**Kick-off: hanging double delta robot with a three-finger gripper**

Robotics teachers and machine developers want to see what two delta stages, one under the other, can do before they pay for a full-size machine. We will build them a bench demonstrator, about ten a year. It has to be cheap.

What it must do:
- Pick up and set down 35 mm film canisters. They stand on their lids: 31 mm across the body, 35 mm at the lid, 47 mm high. Filled, they weigh up to 50 g. They need no turning.
- Cover a cylinder 150 mm across and 80 mm high with the fingertips, starting no more than 20 mm above the bench.
- Cross that cylinder in half a second.
- Set a lid down inside a printed 47 mm circle, so within 6 mm.
- Hold a canister for minutes on end while somebody talks.
- Survive a visitor's hand that blocks the gripper.

What it must fit:
- It brings its own stand, which takes no more than 500 × 400 mm of bench. The power supply may lie beside it.
- Overall height is under 500 mm. Front and both sides stay open to view.
- One person carries it from room to room: under 4 kg complete.
- 12 V DC, 60 W at most. Orders come from a computer over USB.
- One latching red button cuts power to every drive and leaves the control alive. Releasing it must not restart any motion.
- Dry rooms at 15 to 30 °C, two hours a day.

We are a small prototype workshop. There is no money for moulds or dies, and one technician assembles each robot with hand tools and simple jigs.

**Design reasoning**

**What the canisters ask of each stage**

If the two stages share the travel equally, each must move 37.5 mm off centre and 40 mm in height. With 55 mm arms, 105 mm rods and shoulders 32 mm from the centre, the arms then swing from 25° above level to 53° below. I allow 30° up and 60° down. That serves a cylinder 170 mm across and 95 mm high, a little more than asked.

The moving parts should weigh about 170 g; with a canister, 220 g. The gripper sinks at most about 125 mm per radian of all three arms, so even with all the mass counted there, 0.22 × 9.81 × 0.125 = 0.27 N m, or 0.09 N m a shoulder. At the rim one arm takes more; I estimate 0.18 N m. The hard case is a blocked gripper, with a servo at its stall.

**Driving the second stage without lifting more motors**

Three more servos on the middle platform would be the obvious drive. They add 3 × 54.6 = 164 g to the moving mass, and six servos stalled at 1.5 A draw 108 W against the 60 W allowed.

Instead, each leg gets a third rod. It runs from a ball in the upper arm's fork, 20 mm short of the elbow, to a tail 20 mm behind the middle arm's pivot. It is 105 mm long like the main rods, so the middle arm copies the upper arm's angle and the gripper moves twice as far as the middle platform. Three servos do all the positioning.

The price is leverage on play: 0.04 mm at a coupling ball becomes 0.04 × 55/20 = 0.11 mm at the elbow, before the second stage and the fingers enlarge it.

**Keeping the work in view**

A four-post frame round the robot must clear about 270 mm inside, and its posts stand in front of the work. So the robot hangs from a spruce batten that reaches out of a small table. The table stands on 340 × 420 mm, and the robot's axis is 91 mm in front of its legs. About 2.5 kg of table acting 210 mm behind the front edge holds down 0.45 kg at 91 mm more than ten times over.

One M3 rod hangs the printed bracket, and a 3 mm pin keeps it from turning.

**Joints that tilt far and rattle little**

Stock links for 4.8 mm balls tilt only 20 to 25°. With all three arms 30° up, a coupling rod would ask 57° of a stud in line with its arm. I slant those studs 15°, which brings it to 42°, and make my own cups with two scallops in the lip that allow 45°.

The cups are sintered in PA12, a whole set in one build. Sintering alone is too rough for this lever, so each seat is bored to 4.84 mm. The rods are 3 mm 7075 aluminium with fine M3 × 0.35 threads: one turn of a link trims the length by 0.35 mm. Half of a servo's stall torque passes to the second stage, so at the top of the work a coupling rod carries up to 0.75/0.020/cos 44° = 52 N. It buckles at π² × 71,000 × 3.98/105² = 253 N.

**Shoulders that meet a hand**

I take AX-12A bus servos: 1.5 N m stall, 0.3 N m steady, 354°/s, with position sensing and driver inside. The arm is screwed to the horn and runs across to a steel pin in an acetal bush on a second cheek. Carried by the servo alone, a 27 N load on the far prong's ball, 40 mm from the horn's face, would tilt the horn with 1.1 N m in a plain plastic bearing.

With the middle platform blocked, stall gives 1.5/0.055 = 27 N at the elbow. In the 7 × 7 mm stem beside the hub the stress is at most 1,500/57 = 26 MPa, about half of what PLA bears if the layers lie in the plane of bending. So the upper arm is printed solid, standing on its disc. The sharp corner at the hub could use up the other half, so a radius must be drawn there.

Four M2 screws hold each disc to its horn. Two would hold about 0.5 N m by friction; four hold about 1.0 N m, still short of the 1.5 N m stall. The other 0.5 N m bears on the screws, 8 mm from the axis: 63 N, or 13 MPa in the disc if one hole takes it all. Once PLA has crept under the heads, it could be three times that. So the disc's holes are reamed to 2.05 mm. In them an arm can shift by 0.05/8 rad, or 0.4°; plain 2.2 mm holes would let it shift 1.4°.

Two M2 screws hold each servo. The back servo goes in last and takes two holes that a driver still reaches. Both lie toward the cheek's free end, so that cheek widens by 12 mm toward its top.

**Fingers on a strip of spring**

Four pinned knuckles in three fingers would mean twelve pins, twelve reamed bores and return springs. One strip of 0.2 mm spring steel through five printed blocks is both hinge and return spring. The blocks butt behind the strip when straight and shut in front at 14° a knuckle. An elastic thread on the back helps them open.

The tip's face slopes 34°, so its rubber pad stands upright once the knuckles add up to that. Open, the pads leave a 51 mm circle, 8 mm clear all round a lid.

**One small motor, three tendons**

A fourth bus servo would weigh more than the payload and take the supply to 72 W. An N20 gear motor weighs 10 g. It turns a spool that winds three tendons at a radius of 2.5 mm; 98° closes the fingers fully.

Holding for minutes means standing at stall. A 120 ohm resistor in series with the 60 ohm motor limits it to 12/180 = 67 mA, or 0.27 W in the motor, and leaves 0.07 N m. Each tendon gets 0.07/0.0025/3 = 9.3 N. After the strip's share, a pad presses with (9.3 − 2.4) × 6.25/50 = 0.9 N. Friction at the roller takes about a tenth of the pull, which leaves 0.75 N. Three pads then hold 50 g at a friction coefficient of 0.22, which soft rubber exceeds.

The spool's set screw doubles as its open stop. The resistor's voltage shows a stall, so there is no encoder.

**Ten sets a year**

Bracket, arms, middle platform and finger blocks are printed in PLA. The lower platform and motor mount are PETG, because they sit beside the warm motor. Holes that matter are drilled or reamed in jigs. Bushes, rollers and spool are turned; strips, pads and the stop plate are laser cut. The table is sawn boards with dowels. Ball studs, pins, screws, motors, plugs and adapter are bought.

**Wires and the stop**

Three-wire bus leads arch from a board on the table to the servos. The gripper's thin pair is tied down the left leg's rods, with a loop at each joint. Three stalled servos and the gripper draw 4.6 A, which the stop button's 5 A contact carries. Pressing it cuts all four drives. After release, a separate start button must be pressed.

**Building and servicing**

Each arm is screwed to its centred servo first; then the servos go into the bracket: right, left, back. The middle arms are pinned to their platform, and the ball studs close the pin bores. Rods are set to length and snapped on, the gripper follows, and the finished robot is bolted under the batten. Each tendon is clamped by its own screw under the spool, so it can be set again. A key reaches the set screw all along its way, so spool and motor come off without the mount.

**Check against the brief**

- Work area: met, 170 × 95 mm, starting 12.5 mm above the bench.
- Crossing in 0.5 s: a level crossing swings an arm 50° at most, a peak of about 200°/s. From the lowest rim to the highest opposite it is 78° and about 310°/s, close to the no-load 354. To be tested loaded.
- Placing within 6 mm: I estimate 5.1 mm at the lowest rim from play and sag. To be tested.
- Payload of 50 g and long holding: met by calculation; grip and motor warmth to be tested.
- Stand: met, its legs take 340 × 420 mm of bench; the batten and robot reach out in front. Height: met, about 426 mm over the cables. View: met, the work ends 6 mm in front of the legs.
- Mass: not shown. The estimate of 3.4 kg leaves out the 0.26 kg adapter; 3.66 of 4 kg is too close for a guess, so everything must be weighed.
- Power: met, 4.6 A or about 55 W. USB: met.
- Stop: met, one contact cuts all four drives and leaves the controller fed. No restart on release: this rests on the controller's program, to be tested.
- Dry rooms: met, nothing needs a seal. 30 °C: not shown; PLA softens near 60 °C, so the servos' heat must be measured, and the bracket and arms made of PETG if it comes close. Two hours a day: to be tested.
- Blocked gripper: not yet met. The stem needs its radius; links staying on their balls is to be tested. But a stall can still shift an arm within its screw holes, by up to 0.4°. At the lowest rim one arm moves the fingertips about 190 mm per radian, so that is 0.05/8 × 190 = 1.2 mm. On top of the 5.1 mm for placing it would pass 6 mm, and the arm's zero must then be set again. Each disc needs a pin without play, and the servo cases, in 2.2 mm holes, a closer seat; neither is in the model yet. Before release a stall test has to show that the zero stays.
- Cost: not costed; ten sets must be priced.

Weak spots still open:
- There are no brakes, so the arms sink when the stop is pressed; the buyer has yet to be asked.
- The shoulders' ranges together reach the floor and the table, and tilt the links too far; only the controller's limits prevent that, and not with the drives cut. Whether links then come off must be worked out, and a fixed stop drawn if they do.
- The level back arm passes the table's apron by about 1.4 mm. Sawn wood can use that up, so the batten must hold the robot further out.

design.py (build123d, millimetres) builds the pieces and their assembly, and ends with product, the parts list, where each made piece names the folder of its shop programs. Its other words: bodies: what moves as one, the first standing still; joins: how the copies of a body hold; joints: a tree, each at 0 in the pose drawn; stops: copies that meet at the end of a range; loops: pins that close a linkage; couples: gears, screws, belts and cables; cables: drawn only; order: each copy with the way it comes from, and how far; show: about six seconds of the product at work; beside: lies by the product; yearly: how many are made in a year; spec: the ratings, loads, sizes and flows of such a product; drives: what moves each axis; tools: tool points with their payload. Part 1 of 3:

FILE: design.py
"""Hanging with a three-finger tendon gripper.

Three bus servos on the bracket swing the upper arms. In each leg a coupling rod makes the middle arm
copy the upper arm's angle, so the gripper moves twice as far as the middle platform.
"""
import math

from build123d import *


# Linkage
SHOULDER_Z = 335  # shoulder axes above the floor
PIVOT_R = 32  # centre to the shoulder axes, and to the balls of both platforms
ARM_L = 55  # pivot to elbow
ROD_L = 105  # ball to ball
PAIR = 45  # between the two rods of a parallelogram
LEVER = 20  # elbow to coupling ball, and middle pivot to tail ball
BALL_RISE, STUD_SLANT = 1.5, 15  # the coupling balls lie above the arms' axes, and their studs slant to the middle of the rods' swing
LEGS = {"back": 90, "left": 210, "right": 330}  # where each leg points
POSE = {"back": 18, "left": 10, "right": 8}  # arms below level
ARM_UP, ARM_DOWN = 30, 60  # each shoulder's range about level, stored in its servo
WORK_R, WORK_Z = 85, (85, 180)  # the controller keeps the lower platform in this cylinder, clear of the floor and the table

# Ball studs (model-car size 4.8), ball links and rods
BALL_D, BALL_PLAY = 4.8, 0.04  # each cup's seat is bored to size, since the two stages magnify its play
STUD_STAND = 5  # seat to the ball's centre
STUD_M, STUD_PITCH, STUD_THREAD = 2.5, 0.45, 5
STUD_NECK, STUD_COLLAR = 2.5, 4
STUD_PILOT, STUD_DRILL = 2, 6.5  # a stud forms its own thread in this hole
CUP_D, CUP_LIP = 6.8, 1.1  # the cup reaches so far past the ball's centre
CUP_MOUTH, CUP_CROWN, SINTER_PLAY = 4.55, 3.4, 0.2  # the seat runs from the mouth to the crown; crown and scallops stay as sintered
CUP_LEAD = CUP_LIP - math.sqrt((BALL_D + BALL_PLAY) ** 2 - CUP_MOUTH ** 2) / 2  # a 45 degree lead-in from the lip to the mouth
LINK_TILT = 45  # two scallops in the lip let the neck swing so far
LINK_D, LINK_L = 5.4, 18
ROD_D = 3
# The balls keep the links from turning. Both threads are right-hand, so a rod that turns keeps the length, and jams on a thread's end after 1 mm
ROD_PITCH, ROD_THREAD, ROD_IN = 0.35, 7.5, 6.5  # M3 x 0.35: a turn of a link trims the length by one pitch
LINK_TAP, LINK_DRILL = 7.7, 8.7
ROD_START = LINK_L - ROD_IN
ROD_CUT = ROD_L - 2 * ROD_START

# Arms
ARM_T = 7
FORK_W = PAIR - 2 * STUD_STAND
STEM_W, GUSSET = 7, 4
CROTCH = ARM_L - LEVER - STUD_STAND
CROSSBAR, PRONG_W, PRONG_END = 7, 5, ARM_L + 5
PRONG_TIP_W, PRONG_TIP_L = 7, 12
TAIL = LEVER - STUD_STAND
BOSS_D, BOSS_END, BOSS_L, BOSS_ROUND = 8, 5.6, 8.5, 2.4  # the hump round the slanted stud in the crotch
LINK_RELIEF, LINK_RELIEF_W = 1.2, 9  # room for a tilted link
DISC_D, DISC_T, HUB_D, HUB_END = 22, 2.5, 9, 16.6
PIVOT_D, PIVOT_L, PIVOT_BORE = 2, 24, 2.05
IDLER_D, IDLER_L, IDLER_SEAT, IDLER_DEEP = 3, 14, 3.05, 8.5
EDGE = 0.4  # chamfer on edges that lie on the print bed

# Dynamixel AX-12A: the axis at the origin, the horn toward +z, the front flange's face at z = 0
SERVO_W, SERVO_BODY_W, SERVO_DEEP = 32, 23, 32
SERVO_NOSE, SERVO_TOP, SERVO_BODY_TOP = 11.5, 38.5, 33.5
SERVO_FLANGE, SERVO_BOSS_W, SERVO_BOSS_H = 2, 22, 3
SERVO_ROW, SERVO_HOLES = 13.5, (6, 14, 22, 30)
SERVO_END_HOLES = [(-8, 36), (8, 36)]
SERVO_SOCKETS = [(-5.1, 15), (5.1, 15)]
HORN_D, HORN_H, HORN_PCD, HORN_PILOT = 22, 5, 16, 8
HORN_SCREWS, HORN_FIT = (45, 135, 225, 315), 2.05  # the disc's holes are reamed to fit the screws, so that a stall shifts the arm little
SERVO_POCKET, SERVO_RIB, SERVO_NUT_H = 4.1, 3, 1.6  # the case holds M2 nuts by their flats
PLUG_W, PLUG_T, PLUG_H, PLUG_SUNK, PLUG_PITCH = 9.9, 3.9, 8, 6, 2.5  # Molex SPOX 5264, three poles
NOSE_W, NOSE_T, NOSE_ASIDE = 8.4, 3.4, 0.65  # its nose lies beside the row of poles, so it goes in one way only
M2_CLEAR, M3_CLEAR = 2.2, 3.4

# Bracket, about the shoulders' level
CHEEK_OUT = FORK_W / 2 + HORN_H
CHEEK_T, CHEEK_CORNER = 4.5, 1
CHEEK_IN = CHEEK_OUT - CHEEK_T
CHEEK_END, CHEEK_FOOT, BRACKET_H = PIVOT_R + 19.5, 3, 50
RECESS_W, RECESS_TOP, RECESS_FLOOR = 33, 39.5, 3
DRIVER_HOLE = 5  # through each idler cheek, in line with the inner servo screw
SERVO_FIXINGS = {"right": [(-SERVO_ROW, SERVO_HOLES[2]), (SERVO_ROW, SERVO_HOLES[2])], "left": [(-SERVO_ROW, SERVO_HOLES[2]), (SERVO_ROW, SERVO_HOLES[2])],
                 "back": [SERVO_END_HOLES[1], (SERVO_ROW, SERVO_HOLES[0])]}  # the last servo takes two holes that the driver reaches past the first
CHEEK_BRACE = 12  # both of its screws lie on the window's open side, so the back cheek widens by this toward its top
WINDOW_PLAY = 0.3
SPOKE_W, SPOKE_H, BRACKET_HUB = 8, 11, 14
IDLER_EYE, IDLER_CHEEK_TOP = 11, 19
BUSH_D, BUSH_BORE, BUSH_FLANGE_D, BUSH_FLANGE = 5.05, 3.08, 7.5, 0.8
BUSH_SEAT, BUSH_LEAD = 5, 0.3
HANGER_L, HANGER_BELOW = 50, 1  # M3 threaded rod
HANGER_WASHER_D, HANGER_WASHER_T = 9, 0.8
HANGER_POCKET, HANGER_POCKET_H = 5.8, 2.4  # holds the lower nut
KEY_PIN_D, KEY_PIN_L, KEY_PIN_R, KEY_HOLE = 3, 12, 13, 3.1  # clocks the bracket on the batten

# Platforms
MIDDLE_END, MIDDLE_RAIL, MIDDLE_LUG, MIDDLE_SPOKE, SIDE_PLAY = 36.5, 4.5, 9, 5, 0.25
LOWER_TOP, LOWER_T, LOWER_RAIL = 3.5, 6, 5.5
BAR_IN, BAR_OUT, BAR_T = 27, 37, 7
LOWER_SPOKE = 3.4
MOUNT_TOP, MOUNT_D, MOUNT_FOOT_D, MOUNT_H = 6, 19.5, 17.5, 13
MOUNT_ROOM, MOUNT_ROOF, MOUNT_WINDOW, MOUNT_WINDOW_ASIDE = 14, 1.6, (3, 4), 2

# Gripper drive
MOTOR_W, MOTOR_T, GEARBOX_L, CAN_L = 12, 10, 9, 15  # N20 gear motor
SHAFT_D, SHAFT_FLAT, SHAFT_L, MOTOR_PILOT, MOTOR_SCREWS = 3, 2.5, 10, 4, 9
WRAP_T = 0.25
SPOOL_D, SPOOL_CORE, SPOOL_TOP = 13, 4.5, 2.8
SPOOL_FLANGE, SPOOL_GROOVE, SPOOL_HUB = 0.8, 2, 6.5
SPOOL_H = SPOOL_FLANGE + SPOOL_GROOVE + SPOOL_HUB
SPOOL_BORE, SPOOL_DEEP = 3.05, SPOOL_TOP - MOUNT_TOP + SHAFT_L  # the shaft's end stops on the bore's floor
ANCHOR_D, ANCHOR_R, ANCHORS = 1, 3.6, (250, 10, 130)
CLAMP_M, CLAMP_L, CLAMP_R, CLAMP_BESIDE, CLAMP_TAP, CLAMP_DRILL = 2, 4, 4, 40, 4.2, 5  # a clamp screw beside each anchor hole
CLAMP_WASHER_D, CLAMP_WASHER_T = 5, 0.3
SET_M, SET_L, SET_Z = 2, 8, -3.1  # the set screw stands out of the spool and is its stop
STOP_SPOKE, STOP_LUG_L, STOP_LUG_Z = 150, 4, -5  # with the fingers open it lies on a lug under this spoke
SET_OPEN = STOP_SPOKE - math.degrees(math.asin(LOWER_SPOKE / MOUNT_ROOM) + math.asin(SET_M / MOUNT_ROOM))
SPOOL_TURNED = SET_OPEN - 90
SET_WAY, SET_WAY_TOP = 150, -1.6  # the arc that is kept free for it
ROLLER_D, ROLLER_CORE, ROLLER_W, ROLLER_GROOVE, ROLLER_R = 6.6, 5, 3.6, 2, 24.4
ROLLER_FORK_W, ROLLER_FORK_IN = 13, 21
ROLLER_GAP = 0.3  # to the cradle behind it: too narrow for the tendon to leave the groove
AXLE_D, AXLE_L, AXLE_SEAT, ROLLER_BORE, AXLE_WAY, AXLE_KNOCK = 2, 10, 1.98, 2.05, 2.4, 1.2
TENDON_D, TENDON_SQUEEZED = 0.5, 0.3  # the second under its clamp washer
STAY_D, STAY_SEAT, STAY_R, STAY_H, STAY_BEND, STAY_FOOT = 1.2, 1.3, 17.5, 16.5, 2, 5
STAY_SLEEVE_D, STAY_SLEEVE_BORE, STAY_SLEEVE_L = 3.4, 1.4, 14

# Fingers: the back on x = 0, the root's top on z = 0
FINGER_R = 36.5
FINGER_T, FINGER_ROOT_W, FINGER_TIP_W, FINGER_TIP_T = 10, 28, 4, 2
PHALANX_L, KNUCKLES = 13.8, 4
FINGER_L = PHALANX_L * (KNUCKLES + 1)
CURL = 14  # degrees at each knuckle
SEAM = 0.3  # chamfer at each knuckle on the back
# One strip of spring steel runs through all five blocks. Its width goes with the tendon's arm, so every knuckle takes the same
# angle for the same pull (27 N a radian); but the arm shrinks less than the pad's lever, so the outer knuckles bend most when it presses
TENDON_ARMS = (6.25, 5, 3.75, 2.5)  # from the spine, at the four knuckles
SPINE_IN, SPINE_T, SPINE_L = 1.5, 0.2, 65
SPINE_WIDTHS = [(0, 16), (55, 5.4), (62, 3), (SPINE_L, 3)]  # (from the root, width)
SPINE_EYES, SPINE_CORNER = [(3.5, 3), (63, 1.2)], 0.5  # (from the root, diameter): epoxy keys each end through one
SPINE_SLOT, SPINE_FLARE, SPINE_FLARE_L, SPINE_PLAY = 0.5, 0.35, 5, 0.2
TENDON_HOLE, KNOT_HOLE, KNOT_POCKET, KNOT_UP, KNOT_DEEP = 1.5, 1, 2, 9, 4.5
ELASTIC_HOLE, ELASTIC_R, ELASTIC_END, ELASTIC_DEEP = 2, BAR_OUT - 2.4, SPINE_EYES[1][0], 2.3
FINGER_SCREW_Y, FINGER_SCREW_SINK, FINGER_CLEAR, FINGER_PILOT, FINGER_PILOT_L = 6.5, 2, 2.4, 1.7, 9
PAD_T, PAD_L = 2, 13
TIP_SLOPE = math.degrees(math.atan2(FINGER_T - FINGER_TIP_T, PHALANX_L - 2))
TENDON_SLOPE = math.degrees(math.atan2(TENDON_ARMS[0] - TENDON_ARMS[1], PHALANX_L))
TENDON_RATIO = (SPOOL_CORE + TENDON_D) / 2 / sum(TENDON_ARMS)
SPOOL_TURN = CURL / TENDON_RATIO

# Table and batten; the table's own origin lies on the floor under its middle
TABLE_TURN, TABLE_AT = 12, (-20, 301)
TABLE_Z = SHOULDER_Z + BRACKET_H
LEG_T, LEG_W, LEG_H = 15, 80, 396
APRON_L, TABLE_DEEP = 310, 420
APRON_T, APRON_H, APRON_BACK = 18, 80, 4
RAIL_L = TABLE_DEEP - 2 * LEG_W
TOP_T, REBATE = 12, 8
TOP_DEEP = TABLE_DEEP - 2 * (APRON_BACK + APRON_T - REBATE) - 0.4
DOWEL_D, DOWEL_L, DOWEL_FACE, DOWEL_END, DOWEL_HALF = 6, 25, 10, 17, 13.5
DOWEL_ZS = (16, 48)  # above the aprons' lower edge
BATTEN_W, BATTEN_T, BATTEN_L, BATTEN_NOSE = 45, 16, 360, 28
BATTEN_SCREWS = [(x, y) for y in (135, 295) for x in (-11, 11)]
WOOD_SCREW_L, WOOD_PILOT, WOOD_CLEAR, WOOD_SINK = 25, 2, 3.2, 6.2

# Controller and stop button, placed from the table's middle
BOARD_W, BOARD_L, BOARD_T, BOARD_AT = 70, 66, 1.6, (105, -158)
BOARD_HOLES = [(x * (BOARD_W / 2 - 4), y * (BOARD_L / 2 - 4)) for x in (-1, 1) for y in (-1, 1)]
BOARD_HOLE_D, SPACER_D, SPACER_L = 3.2, 6, 4
BOARD_SOCKETS = {"gripper": (-20, -27), "front bus": (-6, -27), "rear bus": (8, -27), "stop": (16, 27), "supply": (0, 33), "host": (-17, 33)}
STOP_AT = (-115, -150)
STOP_D, STOP_COLLAR, STOP_HEAD, STOP_RISE, STOP_TRAVEL, STOP_DEEP = 16, 20, 30, 27, 4, 28
STOP_HOLE, STOP_KEY_W, STOP_KEY_OUT, STOP_WELL = 16.2, 1.7, 9.8, 28  # the usual 16 mm panel hole with its notch
STOP_PLATE, STOP_PLATE_T, STOP_PLATE_R, STOP_SCREWS = 50, 2, 4, 38

# Harness and work
WIRE_D, LEAD_D, TIE_T = 1.4, 0.8, 0.6
SPLICE_D, SPLICE_L, SPLICE_BORE, SPLICE_AT, SPLICE_TURN, SPLICE_DIP = 4.6, 33, 3.2, (-43, -66, 370), 7, 4
SPLICE_STAGGER = 9  # the three soldered laps, 6 long, lie one after another in the sleeve, each between insulated wires
SUPPLY_LEAD_D, DC_PLUG_L, JACK_H, SOCKET_FLOOR = 3.5, 26, 8.15, 2.7  # heights above the board's underside
USB_SHELL, USB_GRIP, USB_H = (6.85, 1.8, 6.5), (10.6, 7, 20), 6.5  # micro-B
USB_A_SHELL, USB_A_GRIP, USB_A_AT = (12, 4.5, 12), (16, 8, 30), (80, 120)
CLIP_T, CLIP_REACH, CLIP_Y = 2, 7.5, -40
CLIPS_AT = [(BOARD_AT[0] + BOARD_SOCKETS[socket][0] + s * CLIP_REACH, CLIP_Y) for socket, s in (("host", -1), ("supply", 1))]
ADAPTER, ADAPTER_AT = (52, 115, 32), (108, 235)
CANISTER_D, CANISTER_H, CANISTER_WALL, LID_D, LID_H = 31, 46, 0.8, 35, 3
CANISTERS = {"black": (-57, -26), "white": (32, -19)}

UP = (Align.CENTER, Align.CENTER, Align.MIN)
DOWN = (Align.CENTER, Align.CENTER, Align.MAX)
TAN30 = math.tan(math.radians(30))
SIDES = (-1, 1)


def polar(radius, angle):
    return radius * math.cos(math.radians(angle)), radius * math.sin(math.radians(angle))


def mouth(at, outward):
    """The plane of a hole's mouth: the hole runs along its -z."""
    return Plane(origin=at, z_dir=outward)


def side_mouths(x):
    """The two stud seats on the sides of a fork or a platform's lobe."""
    return [mouth((x, s * FORK_W / 2, 0), (0, s, 0)) for s in SIDES]


def on_lobes(planes):
    return [Plane(Rot(0, 0, a) * p.location) for a in LEGS.values() for p in planes]


def stud_holes(mouths):
    """Blind pilot holes for ball studs, as one cutter."""
    with BuildPart() as holes:
        with Locations(*mouths):
            Cylinder(STUD_PILOT / 2, STUD_DRILL, align=DOWN)
    return holes.part


def link_reliefs(top):
    """Chamfers over a platform's studs, which let the links swing right in, as one cutter."""
    with BuildPart() as reliefs:
        with PolarLocations(PIVOT_R + 1, 3, LEGS["back"]), Locations(*[Location((0, s * FORK_W / 2, top), (45, 0, 0)) for s in SIDES]):
            Box(LINK_RELIEF_W + 1, LINK_RELIEF * math.sqrt(2), LINK_RELIEF * math.sqrt(2))
    return reliefs.part


def three_lobes(half, end):
    """Corners of a Y with three lobes of that half width and length."""
    lobe = [(half * TAN30, -half), (end, -half), (end, half)]
    return [tuple(Vector(p).rotate(Axis.Z, a))[:2] for a in LEGS.values() for p in lobe]


# ---------------------------------------------------------------- base

def make_bracket():
    """Three channels in a Y. Each has a cheek for its servo and a triangular cheek for the arm's idler."""
    eye = (PIVOT_R, 0)
    root = CHEEK_IN * TAN30
    with BuildPart() as channel:
        with BuildSketch(Plane.XY.offset(CHEEK_FOOT)):
            Polygon((root, CHEEK_IN), (CHEEK_END, CHEEK_IN), (CHEEK_END, CHEEK_OUT), (CHEEK_OUT * TAN30, CHEEK_OUT), align=None)
            fillet(vertices().group_by(Axis.X)[-1], CHEEK_CORNER)
        extrude(amount=BRACKET_H - CHEEK_FOOT)
        with BuildSketch(Plane.XZ.offset(CHEEK_IN)):
            Polygon((root, CHEEK_FOOT), (PIVOT_R - 2, -IDLER_EYE / 2 + 0.4), (PIVOT_R + IDLER_EYE / 2 - 0.4, 2),
                    (IDLER_CHEEK_TOP, BRACKET_H), (root, BRACKET_H), align=None)
            with Locations(eye):
                Circle(IDLER_EYE / 2)
                Circle(BUSH_SEAT / 2, mode=Mode.SUBTRACT)
            with Locations((PIVOT_R - SERVO_ROW, SERVO_HOLES[2])):
                Circle(DRIVER_HOLE / 2, mode=Mode.SUBTRACT)
        extrude(amount=CHEEK_T)
        fillet(faces().sort_by(Axis.Y)[0].outer_wire().edges().filter_by(GeomType.CIRCLE) + faces().sort_by(Axis.Y)[0].edges().sort_by(SortBy.LENGTH)[-1:], CHEEK_CORNER)
        with BuildSketch(Plane.XY.offset(-IDLER_EYE)):  # mitre against the next channel
            Polygon((root, -CHEEK_IN), (root, -CHEEK_OUT), (CHEEK_OUT * TAN30, -CHEEK_OUT), align=None)
        extrude(amount=BRACKET_H + IDLER_EYE, mode=Mode.SUBTRACT)
        with BuildSketch(Plane.XZ.offset(-CHEEK_IN)):  # recess round the window
            with Locations(eye):
                Rectangle(RECESS_W, RECESS_TOP, align=(Align.CENTER, Align.MIN))
        extrude(amount=RECESS_FLOOR - CHEEK_T, mode=Mode.SUBTRACT)
        with BuildSketch(Plane.XZ.offset(-CHEEK_IN)):  # the window locates the AX-12A's front boss
            with Locations(eye):
                Rectangle(SERVO_BOSS_W + 2 * WINDOW_PLAY, SERVO_BODY_TOP + WINDOW_PLAY, align=(Align.CENTER, Align.MIN))
                with Locations(*SERVO_END_HOLES, *[(s * SERVO_ROW, y) for s in SIDES for y in SERVO_HOLES[::2]]):
                    Circle(M2_CLEAR / 2)
        extrude(amount=-CHEEK_T, mode=Mode.SUBTRACT)
    with BuildPart() as brace:
        with BuildSketch(Plane.XZ.offset(-CHEEK_IN)):
            rim = PIVOT_R + RECESS_W / 2
            Polygon((rim, CHEEK_FOOT), (CHEEK_END, CHEEK_FOOT), (CHEEK_END + CHEEK_BRACE, BRACKET_H), (rim, BRACKET_H), align=None)
        extrude(amount=-CHEEK_T)
        fillet(edges().group_by(SortBy.LENGTH)[-1], CHEEK_CORNER)
    with BuildPart() as bracket:
        with PolarLocations(0, 3, LEGS["back"]):
            add(channel.part)
        add(brace.part, rotation=(0, 0, LEGS["back"]))
        with BuildSketch(Plane.XY.offset(BRACKET_H)):
            Circle(BRACKET_HUB / 2)
            with PolarLocations(0, 3, LEGS["back"] + 60):
                Rectangle(2 * root + 2, SPOKE_W, align=(Align.MIN, Align.CENTER))
        extrude(amount=-SPOKE_H)
        with BuildSketch(Plane.XY.offset(BRACKET_H - SPOKE_H)):
            RegularPolygon(HANGER_POCKET / 2, 6, major_radius=False, rotation=30)
        extrude(amount=HANGER_POCKET_H, mode=Mode.SUBTRACT)
        with Locations((0, 0, BRACKET_H)):
            Hole(M3_CLEAR / 2, SPOKE_H)
            with Locations((0, -KEY_PIN_R)):
                Hole(KEY_HOLE / 2, KEY_PIN_L / 2)
    return bracket.part


def make_idler_bush():
    with BuildPart() as bush:
        with BuildSketch(Plane.XZ):
            Polygon((BUSH_BORE / 2 + BUSH_LEAD, BUSH_FLANGE), (BUSH_BORE / 2, BUSH_FLANGE - BUSH_LEAD), (BUSH_BORE / 2, -CHEEK_T), (BUSH_D / 2 - BUSH_LEAD, -CHEEK_T),
                    (BUSH_D / 2, BUSH_LEAD - CHEEK_T), (BUSH_D / 2, 0), (BUSH_FLANGE_D / 2, 0), (BUSH_FLANGE_D / 2, BUSH_FLANGE), align=None)
        revolve(axis=Axis.Z)
    return bush.part


def make_servo_case():
    back = -SERVO_DEEP
    with BuildPart() as case:
        with BuildSketch():
            with Locations((0, -SERVO_NOSE)):
                Rectangle(SERVO_BODY_W, SERVO_NOSE + SERVO_BODY_TOP, align=(Align.CENTER, Align.MIN))
            chamfer(vertices().group_by(Axis.Y)[0], 3)
        extrude(amount=back)
        for z in (0, back + SERVO_FLANGE):  # front and rear flange
            with BuildSketch(Plane.XY.offset(z)):
                Polygon((SERVO_BODY_W / 2, -2), (SERVO_W / 2, 2.5), (SERVO_W / 2, SERVO_BODY_TOP), (SERVO_BODY_W / 2, SERVO_BODY_TOP),
                        (SERVO_BODY_W / 2, SERVO_TOP), (4.5, SERVO_TOP), (4.5, SERVO_TOP - 2), (0, SERVO_TOP - 2), (0, -2), align=None)
                mirror(about=Plane.YZ)
                with Locations(*SERVO_END_HOLES, *[(s * SERVO_ROW, y) for s in SIDES for y in SERVO_HOLES]):
                    Circle(M2_CLEAR / 2, mode=Mode.SUBTRACT)
            extrude(amount=-SERVO_FLANGE)
        for z in (-SERVO_FLANGE, back + SERVO_FLANGE + SERVO_RIB):  # nut pockets behind each flange
            with BuildSketch(Plane.XY.offset(z)):
                with Locations((0, SERVO_BODY_TOP)):
                    Rectangle(SERVO_W - 2, SERVO_BODY_TOP - 2.5, align=(Align.CENTER, Align.MAX))
                    Rectangle(SERVO_BODY_W, SERVO_TOP - SERVO_BODY_TOP - 1, align=(Align.CENTER, Align.MIN))
            extrude(amount=-SERVO_RIB)
            with BuildSketch(Plane.XY.offset(z)):
                with Locations(*[(s * SERVO_ROW, y) for s in SIDES for y in SERVO_HOLES]):
                    Rectangle(SERVO_POCKET + 0.7, SERVO_POCKET)
                with Locations(*SERVO_END_HOLES):
                    Rectangle(SERVO_POCKET, SERVO_POCKET + 0.7)
            extrude(amount=-SERVO_RIB, mode=Mode.SUBTRACT)
        for z in (back / 3, 2 * back / 3):  # seams between the case's three shells
            with BuildSketch(Plane.XY.offset(z)):
                with Locations((0, (SERVO_BODY_TOP - SERVO_NOSE) / 2)):
                    Rectangle(SERVO_W, SERVO_BODY_TOP + SERVO_NOSE + 1)
                    Rectangle(SERVO_BODY_W - 0.6, SERVO_BODY_TOP + SERVO_NOSE - 0.6, mode=Mode.SUBTRACT)
            extrude(amount=0.15, both=True, mode=Mode.SUBTRACT)
        with Locations((0, SERVO_BODY_TOP, back / 2)):
            Box(9, 5, SERVO_DEEP - 2 * SERVO_FLANGE)
        with BuildSketch():  # front boss
            Rectangle(SERVO_BOSS_W, SERVO_BODY_TOP, align=(Align.CENTER, Align.MIN))
            Circle(HORN_D / 2 + 0.4, mode=Mode.SUBTRACT)
        extrude(amount=SERVO_BOSS_H)
        with BuildSketch(Plane.XY.offset(back)):  # rear cover
            with Locations((0, 0.5)):
                RectangleRounded(20, 23, 3)
            with Locations((0, 26)):
                Rectangle(12, 15)
        extrude(amount=-SERVO_BOSS_H)
        with Locations((0, 0, back - SERVO_BOSS_H)):
            Cylinder(5, 1.5, align=UP, mode=Mode.SUBTRACT)  # seat for an idler, with its M3 insert
            Cylinder(3, 1.5, align=UP)
            Cylinder(1.5, 6, align=UP, mode=Mode.SUBTRACT)
            with GridLocations(15, 16, 2, 2):
                Cylinder(1.6, 1.2, align=UP, mode=Mode.SUBTRACT)
                Cone(1, 1.4, 1.2, align=UP)  # case screws, with their cross recesses
                with PolarLocations(0, 2, angular_range=180):
                    Box(1.5, 0.4, 0.7, align=UP, mode=Mode.SUBTRACT)
            with Locations((0, 26)):
                Box(7, 7, 0.6, align=UP, mode=Mode.SUBTRACT)  # lamp window
        with Locations(*[(x, y + NOSE_ASIDE, back) for x, y in SERVO_SOCKETS]):
            Box(NOSE_W + 0.1, NOSE_T - 0.04, PLUG_SUNK, align=UP, mode=Mode.SUBTRACT)  # friction lock
        Cylinder(3.03, 6, align=DOWN, mode=Mode.SUBTRACT)  # output bearing
    return case.part


def make_servo_horn():
    with BuildPart() as horn:
        with Locations((0, 0, HORN_H)):
            Cylinder(HORN_D / 2, HORN_H - 0.3, align=DOWN)
            Cylinder(3, HORN_H + 5.9, align=DOWN)
            Cylinder(HORN_PILOT / 2, 1, align=UP)
            with PolarLocations(HORN_PCD / 2, 4, 45):
                Cylinder(1, HORN_H, align=DOWN, mode=Mode.SUBTRACT)
    return horn.part


def spox_plug(poles):
    less = (3 - poles) * PLUG_PITCH
    with BuildPart() as plug:
        with Locations((0, NOSE_ASIDE)):
            Box(NOSE_W - less, NOSE_T, PLUG_SUNK, align=UP)
            chamfer(edges().filter_by(Axis.Z).group_by(Axis.X)[-1].sort_by(Axis.Y)[0], 0.7)  # the keyed corner
            with Locations((0, 0, PLUG_H)):
                Box(PLUG_W - less, PLUG_T, PLUG_H - PLUG_SUNK, align=DOWN)
        with Locations((0, 0, PLUG_H)), GridLocations(PLUG_PITCH, 0, poles, 1):
            Box(1.7, 1.7, 3, align=DOWN, mode=Mode.SUBTRACT)
            Hole(0.5)
    return plug.part


def make_bus_plug():
    return spox_plug(3)


def make_gripper_plug():
    return spox_plug(2)


def make_supply_plug():
    """DC barrel 5.5 x 2.1: its shoulder on z = 0, the grip toward +z."""
    with BuildPart() as plug:
        with BuildSketch(Plane.XZ):
            Polygon((1.05, -9.5), (2.75, -9.5), (2.75, 0), (4.5, 0), (4.5, 16), (2.6, DC_PLUG_L), (SUPPLY_LEAD_D / 2 + 0.05, DC_PLUG_L),
                    (SUPPLY_LEAD_D / 2 + 0.05, 1), (1.05, 0), align=None)
        revolve(axis=Axis.Z)
    return plug.part


def usb_plug(shell, grip):
    """The grip's front on z = 0, the shell toward -z, the lead toward +z."""
    with BuildPart() as plug:
        with BuildSketch():
            RectangleRounded(*grip[:2], 2)
        extrude(amount=grip[2] - 9)
        with Locations((0, 0, grip[2] - 9)):
            Cone(SUPPLY_LEAD_D / 2 + 1.2, SUPPLY_LEAD_D / 2 + 0.5, 9, align=UP)  # strain relief
        with Locations((0, 0, grip[2])):
            Hole(SUPPLY_LEAD_D / 2 + 0.05, 9)
        with BuildSketch():
            RectangleRounded(*shell[:2], 0.35)
            Rectangle(shell[0] - 0.6, shell[1] - 0.6, mode=Mode.SUBTRACT)
        extrude(amount=-shell[2])
    return plug.part


def make_host_plug():
    return usb_plug(USB_SHELL, USB_GRIP)


def make_computer_plug():
    return usb_plug(USB_A_SHELL, USB_A_GRIP)


def make_lead_clip():
    """A nylon P-clip: the screw at the origin, the lead along y beside it."""
    loop = (CLIP_REACH, CLIP_T / 2 + SUPPLY_LEAD_D / 2)
    with BuildPart() as clip:
        with BuildSketch(Plane.XZ):
            with Locations((-4, 0)):
                Rectangle(CLIP_REACH + 4, CLIP_T, align=Align.MIN)
            with Locations(loop):
                Circle(loop[1])
                Circle(SUPPLY_LEAD_D / 2, mode=Mode.SUBTRACT)
        extrude(amount=4.5, both=True)
        Hole(M3_CLEAR / 2)
    return clip.part


def make_splice_sleeve():
    return tube(SPLICE_D, SPLICE_BORE, SPLICE_L)


def make_inline_plug():
    """A mated pair of three-pole housings, the wires along z."""
    with BuildPart() as plug:
        Box(PLUG_T + 1, PLUG_W, 2 * PLUG_H, align=UP)
        fillet(edges().filter_by(Axis.Z), 0.8)
        with GridLocations(0, PLUG_PITCH, 1, 3):
            Hole(WIRE_D / 2 + 0.1)
    return plug.part


# ---------------------------------------------------------------- arms, rods and platforms

CROTCH_BALL = Pos(ARM_L - LEVER, 0, BALL_RISE) * Rot(0, 90 + STUD_SLANT, 0)
TAIL_BALL = Pos(-LEVER, 0, BALL_RISE) * Rot(0, STUD_SLANT - 90, 0)
CROTCH_SEAT, TAIL_SEAT = (Plane(ball * Pos(0, 0, -STUD_STAND)) for ball in (CROTCH_BALL, TAIL_BALL))


def fork(start):
    """The flat forked lever of both stages, from x = start to the prongs' ends, with its stud holes."""
    half, shoulder = FORK_W / 2, CROTCH - CROSSBAR
    with BuildPart() as hump:
        Cone(BOSS_END / 2, BOSS_D / 2, BOSS_L, align=DOWN)
        fillet(edges().group_by(Axis.Z)[0], BOSS_ROUND)
    with BuildPart() as lever:
        with BuildSketch():
            Polygon((start, 0), (CROTCH, 0), (CROTCH, half - PRONG_W), (PRONG_END - PRONG_TIP_L, half - PRONG_W), (PRONG_END - PRONG_TIP_L, half - PRONG_TIP_W),
                    (PRONG_END, half - PRONG_TIP_W), (PRONG_END, half), (shoulder, half), (shoulder, STEM_W / 2 + GUSSET),
                    (shoulder - GUSSET, STEM_W / 2), (start, STEM_W / 2), align=None)
            mirror(about=Plane.XZ)
        extrude(amount=ARM_T / 2, both=True)
        chamfer(faces().sort_by(Axis.Z)[0].edges(), EDGE)
        with Locations(CROTCH_SEAT):
            add(hump.part)
            Cylinder(BOSS_END / 2, STUD_STAND, align=UP, mode=Mode.SUBTRACT)  # the stud's collar seats flat all round
        with Locations(*side_mouths(ARM_L)):
            Cylinder(STUD_PILOT / 2, PRONG_TIP_W, align=DOWN, mode=Mode.SUBTRACT)
        add(stud_holes([CROTCH_SEAT]), mode=Mode.SUBTRACT)
    return lever.part


def make_upper_arm():
    face = mouth((0, FORK_W / 2, 0), (0, 1, 0))
    with BuildPart() as arm:
        add(fork(0))
        with BuildSketch(Plane.XZ):  # the coupling rod swings in under the crotch
            Polygon((CROTCH + 1, 0.4), (CROTCH - 5, -1.1), (CROTCH - 9, -ARM_T / 2), (CROTCH + 1, -ARM_T / 2), align=None)
        extrude(amount=LINK_RELIEF_W / 2, both=True, mode=Mode.SUBTRACT)
        with BuildSketch(Plane.XZ):  # and to both sides
            Polygon((CROTCH, -0.5), (CROTCH - 4.5, -ARM_T / 2), (CROTCH, -ARM_T / 2), align=None)
        extrude(amount=FORK_W / 2 - PRONG_W, both=True, mode=Mode.SUBTRACT)
        with Locations(face):
            Cylinder(DISC_D / 2, DISC_T, align=DOWN)  # seats on the AX-12A horn
            Cylinder(HUB_D / 2, FORK_W / 2 + HUB_END, align=DOWN)
            with Locations((0, 0, -DISC_T)):
                Cone(HUB_D / 2, HUB_D / 2 + 1.2, 1.2, align=DOWN)
            Cylinder(HORN_PILOT / 2 + 0.15, 1.2, align=DOWN, mode=Mode.SUBTRACT)
            with PolarLocations(HORN_PCD / 2, 4, 45):
                Cylinder(HORN_FIT / 2, DISC_T, align=DOWN, mode=Mode.SUBTRACT)
        with Locations(mouth((0, -HUB_END, 0), (0, -1, 0))):
            CounterSinkHole(IDLER_SEAT / 2, IDLER_SEAT / 2 + 0.3, IDLER_DEEP, 90)
    return arm.part


def make_middle_arm():
    with BuildPart() as arm:
        add(fork(-TAIL - 2))
        with Locations(TAIL_SEAT):
            Box(2 * ARM_T, STEM_W, STUD_STAND, align=UP, mode=Mode.SUBTRACT)
        with BuildSketch(Plane.XZ):  # the coupling rod swings out over the tail
            Polygon((-TAIL, ARM_T / 2 - LINK_RELIEF), (3 - TAIL, ARM_T / 2), (-TAIL, ARM_T / 2), align=None)
        extrude(amount=STEM_W / 2, both=True, mode=Mode.SUBTRACT)
        add(stud_holes([TAIL_SEAT]), mode=Mode.SUBTRACT)
        Cylinder(PIVOT_BORE / 2, STEM_W, rotation=(90, 0, 0), mode=Mode.SUBTRACT)
    return arm.part


def make_middle_platform():
    with BuildPart() as platform:
        with BuildSketch():
            Polygon(*three_lobes(FORK_W / 2, MIDDLE_END), align=None)
            Polygon(*three_lobes(FORK_W / 2 - MIDDLE_RAIL, MIDDLE_END - MIDDLE_LUG), align=None, mode=Mode.SUBTRACT)
            with PolarLocations(0, 3, LEGS["back"] + 60):
                Rectangle(FORK_W / 2, MIDDLE_SPOKE, align=(Align.MIN, Align.CENTER))
            with PolarLocations(PIVOT_R, 3, LEGS["back"]):
                Rectangle(MIDDLE_LUG + 2, STEM_W + 2 * SIDE_PLAY, mode=Mode.SUBTRACT)
        extrude(amount=ARM_T / 2, both=True)
        chamfer(faces().sort_by(Axis.Z)[0].edges(), EDGE)
        add(link_reliefs(ARM_T / 2), mode=Mode.SUBTRACT)
        with Locations(*on_lobes(side_mouths(PIVOT_R))):
            Cylinder(PIVOT_D / 2, FORK_W / 2, align=DOWN, mode=Mode.SUBTRACT)  # holds the pivot pin, and a stud at each end
    return platform.part


AXLE_MOUTHS = [mouth((ROLLER_R, s * ROLLER_FORK_W / 2, 0), (0, s, 0)) for s in SIDES]
AXLE_DEEP = (ROLLER_FORK_W + AXLE_L) / 2


def make_lower_platform():
    top = Plane.XY.offset(LOWER_TOP)
    with BuildPart() as platform:
        with BuildSketch(top):
            Polygon(*three_lobes(FORK_W / 2, BAR_OUT), align=None)
            Polygon(*three_lobes(FORK_W / 2 - LOWER_RAIL, BAR_IN), align=None, mode=Mode.SUBTRACT)
            with PolarLocations(0, 3, LEGS["back"] + 60):
                Rectangle(FORK_W / 2, LOWER_SPOKE, align=(Align.MIN, Align.CENTER))
            with PolarLocations(ROLLER_FORK_IN, 3, LEGS["back"]):  # forks for the rollers
                Rectangle(BAR_OUT - ROLLER_FORK_IN, ROLLER_FORK_W, align=(Align.MIN, Align.CENTER))
        extrude(amount=-LOWER_T)
        with BuildSketch(top):  # the bars that carry the fingers
            with PolarLocations((BAR_IN + BAR_OUT) / 2, 3, LEGS["back"]):
                Rectangle(BAR_OUT - BAR_IN, FORK_W)
        extrude(amount=-BAR_T)
        with BuildSketch(top):  # the lug that stops the spool with the fingers open
            Rectangle(MOUNT_ROOM / 2 + STOP_LUG_L, LOWER_SPOKE, rotation=STOP_SPOKE, align=(Align.MIN, Align.CENTER))
        extrude(amount=STOP_LUG_Z - LOWER_TOP)
        Hole(MOUNT_ROOM / 2)
        with BuildSketch(Plane.XY.offset(SET_WAY_TOP)):  # the set screw passes under the next spoke
            Rectangle(MOUNT_D / 2, LOWER_SPOKE + 1, rotation=STOP_SPOKE - 120, align=(Align.MIN, Align.CENTER))
        extrude(amount=-LOWER_T, mode=Mode.SUBTRACT)
        with Locations(*on_lobes([mouth((ROLLER_R, 0, 0), (0, 1, 0))])):  # a cradle holds each roller in line for its axle
            Cylinder(ROLLER_D / 2 + ROLLER_GAP, ROLLER_W + 2 * SIDE_PLAY, mode=Mode.SUBTRACT)
        with BuildSketch(top):
            with PolarLocations(BAR_IN, 3, LEGS["back"]):
                Rectangle(BAR_IN - ROLLER_FORK_IN, ROLLER_W + 2 * SIDE_PLAY, align=(Align.MAX, Align.CENTER))
                Circle(ELASTIC_HOLE / 2)  # the tendon's way down
        extrude(amount=-BAR_T, mode=Mode.SUBTRACT)
        with Locations(*on_lobes(side_mouths(ROLLER_R))):  # ways for the punch, in and out
            Hole(AXLE_WAY / 2, LOWER_RAIL)
        with Locations(*on_lobes(AXLE_MOUTHS[1:])):
            CounterSinkHole(AXLE_SEAT / 2, AXLE_SEAT / 2 + 0.35, AXLE_DEEP, 90)
            Hole(AXLE_KNOCK / 2, ROLLER_FORK_W)
        add(stud_holes(on_lobes(side_mouths(PIVOT_R))), mode=Mode.SUBTRACT)
        add(link_reliefs(LOWER_TOP), mode=Mode.SUBTRACT)
        with Locations(*on_lobes([top])), Locations(*[(FINGER_R - FINGER_T / 2, s * FINGER_SCREW_Y) for s in SIDES]):
            CounterBoreHole(FINGER_CLEAR / 2, 2.3, FINGER_SCREW_SINK, BAR_T)
        with Locations(*on_lobes([top])), Locations((ELASTIC_R, 0)):
            Hole(ELASTIC_HOLE / 2, BAR_T / 2)  # the elastic's knot is glued in here
        with Locations((0, -STAY_R, LOWER_TOP)):
            Hole(STAY_SEAT / 2, LOWER_T)
    return platform.part


def make_motor_mount():
    """An upturned cup that straddles the platform's spokes; its top on z = 0."""
    with BuildPart() as mount:
        Cone(MOUNT_FOOT_D / 2, MOUNT_D / 2, MOUNT_H, align=DOWN)
        Hole(MOTOR_PILOT / 2 + 0.15)  # N20 face
        with GridLocations(0, MOTOR_SCREWS, 1, 2):
            Hole(0.95)
        with Locations((0, 0, -MOUNT_ROOF)):
            Cylinder(MOUNT_ROOM / 2, MOUNT_H, align=DOWN, mode=Mode.SUBTRACT)
        with BuildSketch(Plane.XY.offset(LOWER_TOP - MOUNT_TOP)):
            with PolarLocations(0, 3, LEGS["back"] + 60):
                Rectangle(MOUNT_D, LOWER_SPOKE + 2 * SIDE_PLAY, align=(Align.MIN, Align.CENTER))
        extrude(amount=-MOUNT_H, mode=Mode.SUBTRACT)
        with BuildSketch(Plane.XY.offset(LOWER_TOP - MOUNT_TOP)):  # windows for the tendons
            with PolarLocations(0, 3, LEGS["back"]), Locations((0, -MOUNT_WINDOW_ASIDE)):
                Rectangle(MOUNT_D, MOUNT_WINDOW[0], align=(Align.MIN, Align.CENTER))
        extrude(amount=-MOUNT_WINDOW[1], mode=Mode.SUBTRACT)
        with BuildSketch(Plane.XY.offset(SET_WAY_TOP - MOUNT_TOP)):  # the spool's set screw is in the open all along its way
            Polygon((0, 0), *[polar(MOUNT_D, STOP_SPOKE - SET_WAY * k / 2) for k in (2, 1, 0)], align=None)
        extrude(amount=-MOUNT_H, mode=Mode.SUBTRACT)
    return mount.part


def make_ball_stud():
    """The ball's centre at the origin, the thread toward -z."""
    with BuildPart() as stud:
        with BuildSketch(Plane.XZ):
            Polygon((0, 0), (0, -STUD_STAND - STUD_THREAD), (STUD_M / 2 - 0.3, -STUD_STAND - STUD_THREAD), (STUD_M / 2, 0.3 - STUD_STAND - STUD_THREAD),
                    (STUD_M / 2, -STUD_STAND), (STUD_COLLAR / 2, -STUD_STAND), (STUD_COLLAR / 2, 0.6 - STUD_STAND), (STUD_NECK / 2, -3.2), (STUD_NECK / 2, 0), align=None)
        revolve(axis=Axis.Z)
        Sphere(BALL_D / 2)
        with BuildSketch(Plane.XY.offset(0.6)):
            RegularPolygon(0.75, 6, major_radius=False)
        extrude(amount=BALL_D / 2, mode=Mode.SUBTRACT)
    return stud.part


def make_ball_link():
    """The ball's centre at the origin, the cup open toward -y, the sleeve toward +z. The lip springs over the ball."""
    with BuildPart() as crown:  # stands clear of the ball, and lets the boring tool run out
        Sphere((BALL_D + SINTER_PLAY) / 2, rotation=(90, 0, 0))
        Cylinder(CUP_CROWN / 2, CUP_D, rotation=(90, 0, 0), align=DOWN, mode=Mode.INTERSECT)
    with BuildPart() as link:
        with BuildSketch(Plane.XZ):
            Polygon((0, 2), (1.9, 2), (LINK_D / 2, 8), (LINK_D / 2, LINK_L - 2), (LINK_D / 2 - 0.4, LINK_L), (0, LINK_L), align=None)
        revolve(axis=Axis.Z)
        Sphere(CUP_D / 2, rotation=(90, 0, 0))
        with BuildSketch(Plane.YZ):  # the mouth's side is flat, to clear the stud
            Polygon((-CUP_LIP, -CUP_D), (-CUP_LIP, 4.5), (-LINK_D / 2 - 0.1, 10), (-CUP_D, 10), (-CUP_D, -CUP_D), align=None)
        extrude(amount=CUP_D, both=True, mode=Mode.SUBTRACT)
        Sphere((BALL_D + BALL_PLAY) / 2, rotation=(90, 0, 0), mode=Mode.SUBTRACT)
        Cone(CUP_MOUTH / 2 + CUP_LEAD - CUP_LIP, CUP_MOUTH / 2 + CUP_LEAD, CUP_LIP, rotation=(90, 0, 0), align=UP, mode=Mode.SUBTRACT)
        add(crown.part, mode=Mode.SUBTRACT)
        with Locations(*[Rot(90 + s * LINK_TILT, 0, 0) for s in SIDES]):
            Cylinder((STUD_NECK + SINTER_PLAY) / 2, CUP_D, align=UP, mode=Mode.SUBTRACT)
        with Locations((0, 0, LINK_L)):
            Hole((ROD_D - ROD_PITCH) / 2, LINK_DRILL)  # sintered at the core's size, and tapped
    return link.part


def tube(outside, bore, length):
    with BuildPart() as piece:
        with BuildSketch():
            Circle(outside / 2)
            Circle(bore / 2, mode=Mode.SUBTRACT)
        extrude(amount=length)
    return piece.part


def make_rod():
    with BuildPart() as rod:
        Cylinder(ROD_D / 2, ROD_CUT, align=UP)
        chamfer(edges().filter_by(GeomType.CIRCLE), ROD_D / 10)
    return rod.part


# ---------------------------------------------------------------- gripper

def make_gear_motor():
    """N20: the gearbox's face on z = 0, the motor at -z, the two screws along x."""
    end = -GEARBOX_L - CAN_L
    with BuildPart() as motor:
        Box(MOTOR_W, MOTOR_T, 1.5, align=DOWN)
        with Locations((0, 0, 1 - GEARBOX_L)):
            Box(MOTOR_W, MOTOR_T, 1, align=DOWN)
        with Locations(*[(s * (MOTOR_W / 2 - 1.1), s * (1.1 - MOTOR_T / 2), -0.5) for s in SIDES]):
            Cylinder(1, GEARBOX_L - 1, align=DOWN)  # posts between the plates
        with Locations((-1.8, -1.8, 0.8 - GEARBOX_L)):
            Cylinder(2.9, 3.2, align=UP)  # a middle gear
        Cylinder(MOTOR_PILOT / 2, 0.8, align=UP)
        Cylinder(SHAFT_D / 2 + 0.03, 4, mode=Mode.SUBTRACT)
        with GridLocations(MOTOR_SCREWS, 0, 2, 1):
            Cylinder(0.8, 4, mode=Mode.SUBTRACT)
        with BuildSketch(Plane.XY.offset(-GEARBOX_L)):
            Circle(MOTOR_W / 2)
            Rectangle(MOTOR_W + 1, MOTOR_T, mode=Mode.INTERSECT)
        extrude(amount=-CAN_L)
        with Locations((0, 0, end)):
            Cylinder(2.5, 1, align=DOWN)  # rear bearing
            with GridLocations(8, 0, 2, 1):
                Box(0.4, 1.8, 3, align=DOWN)  # terminals
    return motor.part


def make_gear_motor_shaft():
    with BuildPart() as shaft:
        with Locations((0, 0, -4.5)):
            Cylinder(SHAFT_D / 2, SHAFT_L + 4.5, align=UP)
        with Locations((0, SHAFT_FLAT - SHAFT_D / 2, 1)):
            Box(SHAFT_D, SHAFT_D, SHAFT_L, align=(Align.CENTER, Align.MIN, Align.MIN), mode=Mode.SUBTRACT)
        with BuildSketch(Plane.XY.offset(-4.5)):
            Circle(3.3)
            with PolarLocations(3.5, 22):
                Rectangle(0.9, 0.5)  # teeth of the last gear
        extrude(amount=2.8)
    return shaft.part


def make_motor_wrap():
    """Shrunk over the motor; it keeps threads and dust out of the open gears."""
    with BuildPart() as wrap:
        with BuildSketch():
            RectangleRounded(MOTOR_W + 2 * WRAP_T, MOTOR_T + 2 * WRAP_T, WRAP_T)
            Rectangle(MOTOR_W, MOTOR_T, mode=Mode.SUBTRACT)
        extrude(amount=GEARBOX_L + CAN_L)
    return wrap.part


ANCHOR_MOUTHS = [mouth((*polar(ANCHOR_R, a), -SPOOL_H), (0, 0, -1)) for a in ANCHORS]
CLAMP_MOUTHS = [mouth((*polar(CLAMP_R, a + CLAMP_BESIDE), -SPOOL_H), (0, 0, -1)) for a in ANCHORS]
SET_MOUTH = mouth((0, SPOOL_D / 2, SET_Z - SPOOL_TOP), (0, 1, 0))


def make_spool():
    """The top flange on z = 0, the hub below, the set screw along +y."""
    with BuildPart() as spool:
        Cylinder(SPOOL_D / 2, SPOOL_H, align=DOWN)
        with BuildSketch(Plane.XY.offset(-SPOOL_FLANGE)):
            Circle(SPOOL_D / 2)
            Circle(SPOOL_CORE / 2, mode=Mode.SUBTRACT)
        extrude(amount=-SPOOL_GROOVE, mode=Mode.SUBTRACT)
        CounterSinkHole(SPOOL_BORE / 2, SPOOL_BORE / 2 + 0.3, SPOOL_DEEP, 90)
        with Locations(*ANCHOR_MOUTHS):
            Hole(ANCHOR_D / 2, SPOOL_HUB)  # each tendon comes down through one, to its clamp screw
        with Locations(*CLAMP_MOUTHS):
            Hole(0.8 * CLAMP_M / 2, CLAMP_DRILL)
            Hole(CLAMP_M / 2, CLAMP_TAP)
        with Locations(SET_MOUTH):
            Hole(SET_M / 2, SPOOL_D / 2)
    return spool.part


def make_tendon_screw():
    """A pan head on its captive washer, whose underside lies on z = 0."""
    with BuildPart() as screw:
        with Locations((0, 0, CLAMP_WASHER_T)):
            add(pan_screw(CLAMP_M, CLAMP_L, 4, 1.6))
        Cylinder(CLAMP_WASHER_D / 2, CLAMP_WASHER_T, align=UP)
    return screw.part


def make_roller():
    with BuildPart() as roller:
        Cylinder(ROLLER_D / 2, ROLLER_W)
        with BuildSketch():
            Circle(ROLLER_D / 2)
            Circle(ROLLER_CORE / 2, mode=Mode.SUBTRACT)
        extrude(amount=ROLLER_GROOVE / 2, both=True, mode=Mode.SUBTRACT)
        with Locations((0, 0, ROLLER_W / 2)):
            CounterSinkHole(ROLLER_BORE / 2, ROLLER_BORE / 2 + 0.2, ROLLER_W, 90)
    return roller.part


STAY_REACH = STAY_R - MOTOR_W / 2 - WRAP_T


def make_motor_stay():
    """Stands in the platform at the origin and leans on the motor toward +y."""
    with BuildPart() as stay:
        with BuildLine(Plane.YZ):
            FilletPolyline((0, -STAY_FOOT), (0, STAY_H), (STAY_REACH, STAY_H), radius=STAY_BEND)
        with BuildSketch(Plane.XY.offset(-STAY_FOOT)):
            Circle(STAY_D / 2)
        sweep()
    return stay.part


def make_stay_sleeve():
    return tube(STAY_SLEEVE_D, STAY_SLEEVE_BORE, STAY_SLEEVE_L)


def tendon_x(z):
    """Where the taut tendon runs in a straight finger."""
    return -SPINE_IN - TENDON_ARMS[0] - (z + PHALANX_L) * math.tan(math.radians(TENDON_SLOPE))


def tendon_mouth(k):
    """The tendon's hole in section k. It lies toward the back, so that the tendon runs on its inner side."""
    top, d = -k * PHALANX_L, TENDON_HOLE if k < KNUCKLES else KNOT_HOLE
    return mouth((tendon_x(top) + (d - TENDON_D) / 2, 0, top), Vector(0, 0, 1).rotate(Axis.Y, -TENDON_SLOPE if k < KNUCKLES else 0))


def spine_outline(play=0.0):
    """The spine's corners, anticlockwise, with its root on x = 0."""
    edge = [(x, -w / 2 - play) for x, w in SPINE_WIDTHS]
    return edge + [(x, -y) for x, y in edge[::-1]]


ON_SPINE = Plane(origin=(-SPINE_IN, 0, 0), x_dir=(0, 0, -1), z_dir=(1, 0, 0))
ON_TIP = Pos(-FINGER_TIP_T, 0, -FINGER_L) * Rot(0, -90 - TIP_SLOPE, 0)


def spine_slot():
    """The spine's way through a finger, as one cutter. It flares toward each knuckle, where the spine bows."""
    back, front = SPINE_SLOT / 2 - SPINE_IN, -SPINE_SLOT / 2 - SPINE_IN
    flares = [(front - out, dz - k * PHALANX_L) for k in range(1, KNUCKLES + 1) for out, dz in ((0, SPINE_FLARE_L), (SPINE_FLARE, 0), (0, -SPINE_FLARE_L))]
    with BuildPart() as slot:
        with BuildSketch(Plane.XZ):
            Polygon((back, 0), (front, 0), *flares, (front, -SPINE_L - 0.5), (back, -SPINE_L - 0.5), align=None)
        extrude(amount=FINGER_ROOT_W / 2, both=True)
        with BuildSketch(ON_SPINE):
            Polygon(*[(x + 0.5 * (x == SPINE_L), y) for x, y in spine_outline(SPINE_PLAY)], align=None)
        extrude(amount=SPINE_IN, both=True, mode=Mode.INTERSECT)
    return slot.part

def phalanx(k):
    """Section k of a finger, 0 at the root. Behind the spine it butts on the next one, which stops the knuckle straight;
    in front its lower face slants, and shuts at full curl."""
    top, foot = -k * PHALANX_L, -(k + 1) * PHALANX_L
    slit = (FINGER_T - SPINE_IN) * math.tan(math.radians(CURL))
    lower = ([(-FINGER_T, foot + slit), (-SPINE_IN, foot), (-SEAM, foot), (0, foot + SEAM)] if k < KNUCKLES
             else [(-FINGER_T, top - 2), (-FINGER_TIP_T, foot), (0, foot)])
    with BuildPart() as block:
        with BuildSketch(Plane.XZ):
            Polygon((0, top), (-FINGER_T, top), *lower, align=None)
        extrude(amount=FINGER_ROOT_W / 2, both=True)
        with BuildSketch(Plane.YZ):
            Polygon((FINGER_ROOT_W / 2, 0), (-FINGER_ROOT_W / 2, 0), (-FINGER_TIP_W / 2, -FINGER_L), (FINGER_TIP_W / 2, -FINGER_L), align=None)
            chamfer(vertices().group_by(Axis.Y)[-1], EDGE)
        extrude(amount=-FINGER_T, mode=Mode.INTERSECT)
        add(spine_slot(), mode=Mode.SUBTRACT)
        with Locations(tendon_mouth(k)):
            Hole(*((TENDON_HOLE / 2, PHALANX_L + 1) if k < KNUCKLES else (KNOT_HOLE / 2, KNOT_DEEP)))
        if k == KNUCKLES:
            with Locations(ON_TIP * Pos(KNOT_UP, 0, 0)):
                Cylinder(KNOT_POCKET / 2, KNOT_DEEP, align=DOWN, mode=Mode.SUBTRACT)  # the tendon's knot sits in here
            with Locations(mouth((0, 0, -ELASTIC_END), (1, 0, 0))):
                Hole(ELASTIC_HOLE / 2, ELASTIC_DEEP)  # one drop of epoxy holds the spine's eye and the elastic's knot
        if k == 0:
            with Locations(*[(-FINGER_T / 2, s * FINGER_SCREW_Y, 0) for s in SIDES]):
                Hole(FINGER_PILOT / 2, FINGER_PILOT_L)
    return block.part


def make_finger_root():
    return phalanx(0)


def make_first_phalanx():
    return phalanx(1)


def make_second_phalanx():
    return phalanx(2)


def make_third_phalanx():
    return phalanx(3)


def make_fingertip():
    return phalanx(4)


def make_finger_spine():
    """Lying flat."""
    with BuildPart() as spine:
        with BuildSketch():
            Polygon(*spine_outline(), align=None)
            fillet(vertices().group_by(Axis.X)[0] + vertices().group_by(Axis.X)[-1], SPINE_CORNER)
            for x, d in SPINE_EYES:
                with Locations((x, 0)):
                    Circle(d / 2, mode=Mode.SUBTRACT)
        extrude(amount=SPINE_T)
    return spine.part


PAD_OUTLINE = [(0, -FINGER_TIP_W / 2), (PAD_L, -FINGER_TIP_W / 2 - 1.9), (PAD_L, FINGER_TIP_W / 2 + 1.9), (0, FINGER_TIP_W / 2)]
PAD_R = 1.5


def make_tip_pad():
    with BuildPart() as pad:
        with BuildSketch():
            Polygon(*PAD_OUTLINE, align=None)
            fillet(vertices(), PAD_R)
            with Locations((KNOT_UP, 0)):
                Circle(KNOT_POCKET / 2, mode=Mode.SUBTRACT)  # the tendon is threaded through here
        extrude(amount=PAD_T)
    return pad.part


# ---------------------------------------------------------------- table, controller and work

def leg_holes(hand):
    """(mouth, outward, depth) of a leg's dowel holes. The leg's inner face lies on x = 0, its outer edge on y = 0."""
    zs = [TABLE_Z - APRON_H + z for z in DOWEL_ZS]
    return ([((0, APRON_BACK + APRON_T / 2, z), (-hand, 0, 0), DOWEL_FACE) for z in zs]
            + [((hand * LEG_T / 2, LEG_W, z), (0, 1, 0), DOWEL_HALF) for z in zs])


def end_holes(length, depth):
    return [((s * length / 2, 0, z), (s, 0, 0), depth) for s in SIDES for z in DOWEL_ZS]


def dowel_holes(holes):
    with BuildPart() as cutter:
        for at, outward, depth in holes:
            with Locations(mouth(at, outward)):
                Cylinder(DOWEL_D / 2, depth, align=DOWN)
    return cutter.part


def make_right_leg():
    with BuildPart() as leg:
        Box(LEG_T, LEG_W, LEG_H, align=Align.MIN)
        add(dowel_holes(leg_holes(1)), mode=Mode.SUBTRACT)
    return leg.part


def make_left_leg():
    with BuildPart() as leg:
        add(make_right_leg())
        mirror(about=Plane.YZ, mode=Mode.REPLACE)
    return leg.part


def make_apron():
    with BuildPart() as apron:
        Box(APRON_L, APRON_T, APRON_H, align=UP)
        with Locations((0, APRON_T / 2, APRON_H)):
            Box(APRON_L, 2 * REBATE, TOP_T, align=DOWN, mode=Mode.SUBTRACT)
        add(dowel_holes(end_holes(APRON_L, DOWEL_END)), mode=Mode.SUBTRACT)
    return apron.part


def make_side_rail():
    with BuildPart() as rail:
        Box(RAIL_L, LEG_T, APRON_H, align=UP)
        add(dowel_holes(end_holes(RAIL_L, DOWEL_HALF)), mode=Mode.SUBTRACT)
    return rail.part


TOP_W = APRON_L - 0.4
TOP_BATTEN_HOLES = [(x - TABLE_AT[0], y - TABLE_AT[1]) for x, y in BATTEN_SCREWS]
TOP_BOARD_HOLES = [(x + BOARD_AT[0], y + BOARD_AT[1]) for x, y in BOARD_HOLES]
STOP_PLATE_HOLES = [(x * STOP_SCREWS / 2, y * STOP_SCREWS / 2) for x in SIDES for y in SIDES]
TOP_PILOTS = [*TOP_BOARD_HOLES, *CLIPS_AT, *[(x + STOP_AT[0], y + STOP_AT[1]) for x, y in STOP_PLATE_HOLES]]
STOP_LEAD_AT, STOP_LEAD_D = (BOARD_AT[0] + BOARD_SOCKETS["stop"][0], BOARD_AT[1] + BOARD_L / 2 + 18), 8


def make_table_top():
    """The upper face on z = 0."""
    with BuildPart() as top:
        Box(TOP_W, TOP_DEEP, TOP_T, align=DOWN)
        with Locations(*TOP_PILOTS):
            Hole(WOOD_PILOT / 2)
        with Locations(STOP_LEAD_AT):
            Hole(STOP_LEAD_D / 2)
        with Locations(*[mouth((x, y, -TOP_T), (0, 0, -1)) for x, y in TOP_BATTEN_HOLES]):
            CounterSinkHole(WOOD_CLEAR / 2, WOOD_SINK / 2, counter_sink_angle=90)
        with Locations(STOP_AT):
            Hole(STOP_WELL / 2)
    return top.part


BATTEN_KEY_AT = polar(KEY_PIN_R, -90 - TABLE_TURN)
BATTEN_KEY_L = KEY_PIN_L / 2 + 1
BATTEN_PILOT_L = WOOD_SCREW_L - TOP_T


def make_batten():
    """The robot's axis at the origin, the underside on z = 0."""
    with BuildPart() as batten:
        with Locations((0, BATTEN_L / 2 - BATTEN_NOSE)):
            Box(BATTEN_W, BATTEN_L, BATTEN_T, align=UP)
        Hole(M3_CLEAR / 2)
        with Locations(BATTEN_KEY_AT):
            Cylinder(KEY_HOLE / 2, BATTEN_KEY_L, align=UP, mode=Mode.SUBTRACT)
        with Locations(*BATTEN_SCREWS):
            Cylinder(WOOD_PILOT / 2, BATTEN_PILOT_L, align=UP, mode=Mode.SUBTRACT)
    return batten.part


def make_controller():
    with BuildPart() as board:
        with BuildSketch():
            Rectangle(BOARD_W, BOARD_L)
            with Locations(*BOARD_HOLES):
                Circle(BOARD_HOLE_D / 2, mode=Mode.SUBTRACT)
        extrude(amount=BOARD_T)
    return board.part


def make_stop_plate():
    """It carries a blow on the stop button into the whole thickness of the top, and its notch keeps the button from turning."""
    with BuildPart() as plate:
        with BuildSketch():
            RectangleRounded(STOP_PLATE, STOP_PLATE, STOP_PLATE_R)
            Circle(STOP_HOLE / 2, mode=Mode.SUBTRACT)
            Rectangle(STOP_KEY_OUT, STOP_KEY_W, align=(Align.MIN, Align.CENTER), mode=Mode.SUBTRACT)
            with Locations(*STOP_PLATE_HOLES):
                Circle(M3_CLEAR / 2, mode=Mode.SUBTRACT)
        extrude(amount=STOP_PLATE_T)
    return plate.part


def make_stop_body():
    with BuildPart() as body:
        Cylinder(STOP_COLLAR / 2, 5, align=UP)
        fillet(edges().group_by(Axis.Z)[-1], 1.2)
        Cylinder(STOP_D / 2, 9.5, align=DOWN)
        Box(STOP_KEY_OUT - 0.4, STOP_KEY_W - 0.3, 1, align=(Align.MIN, Align.CENTER, Align.MAX))  # locating lug
        with Locations((0, 0, 5)):
            Cylinder(6.65, 2 * STOP_TRAVEL + 2, mode=Mode.SUBTRACT)
    return body.part
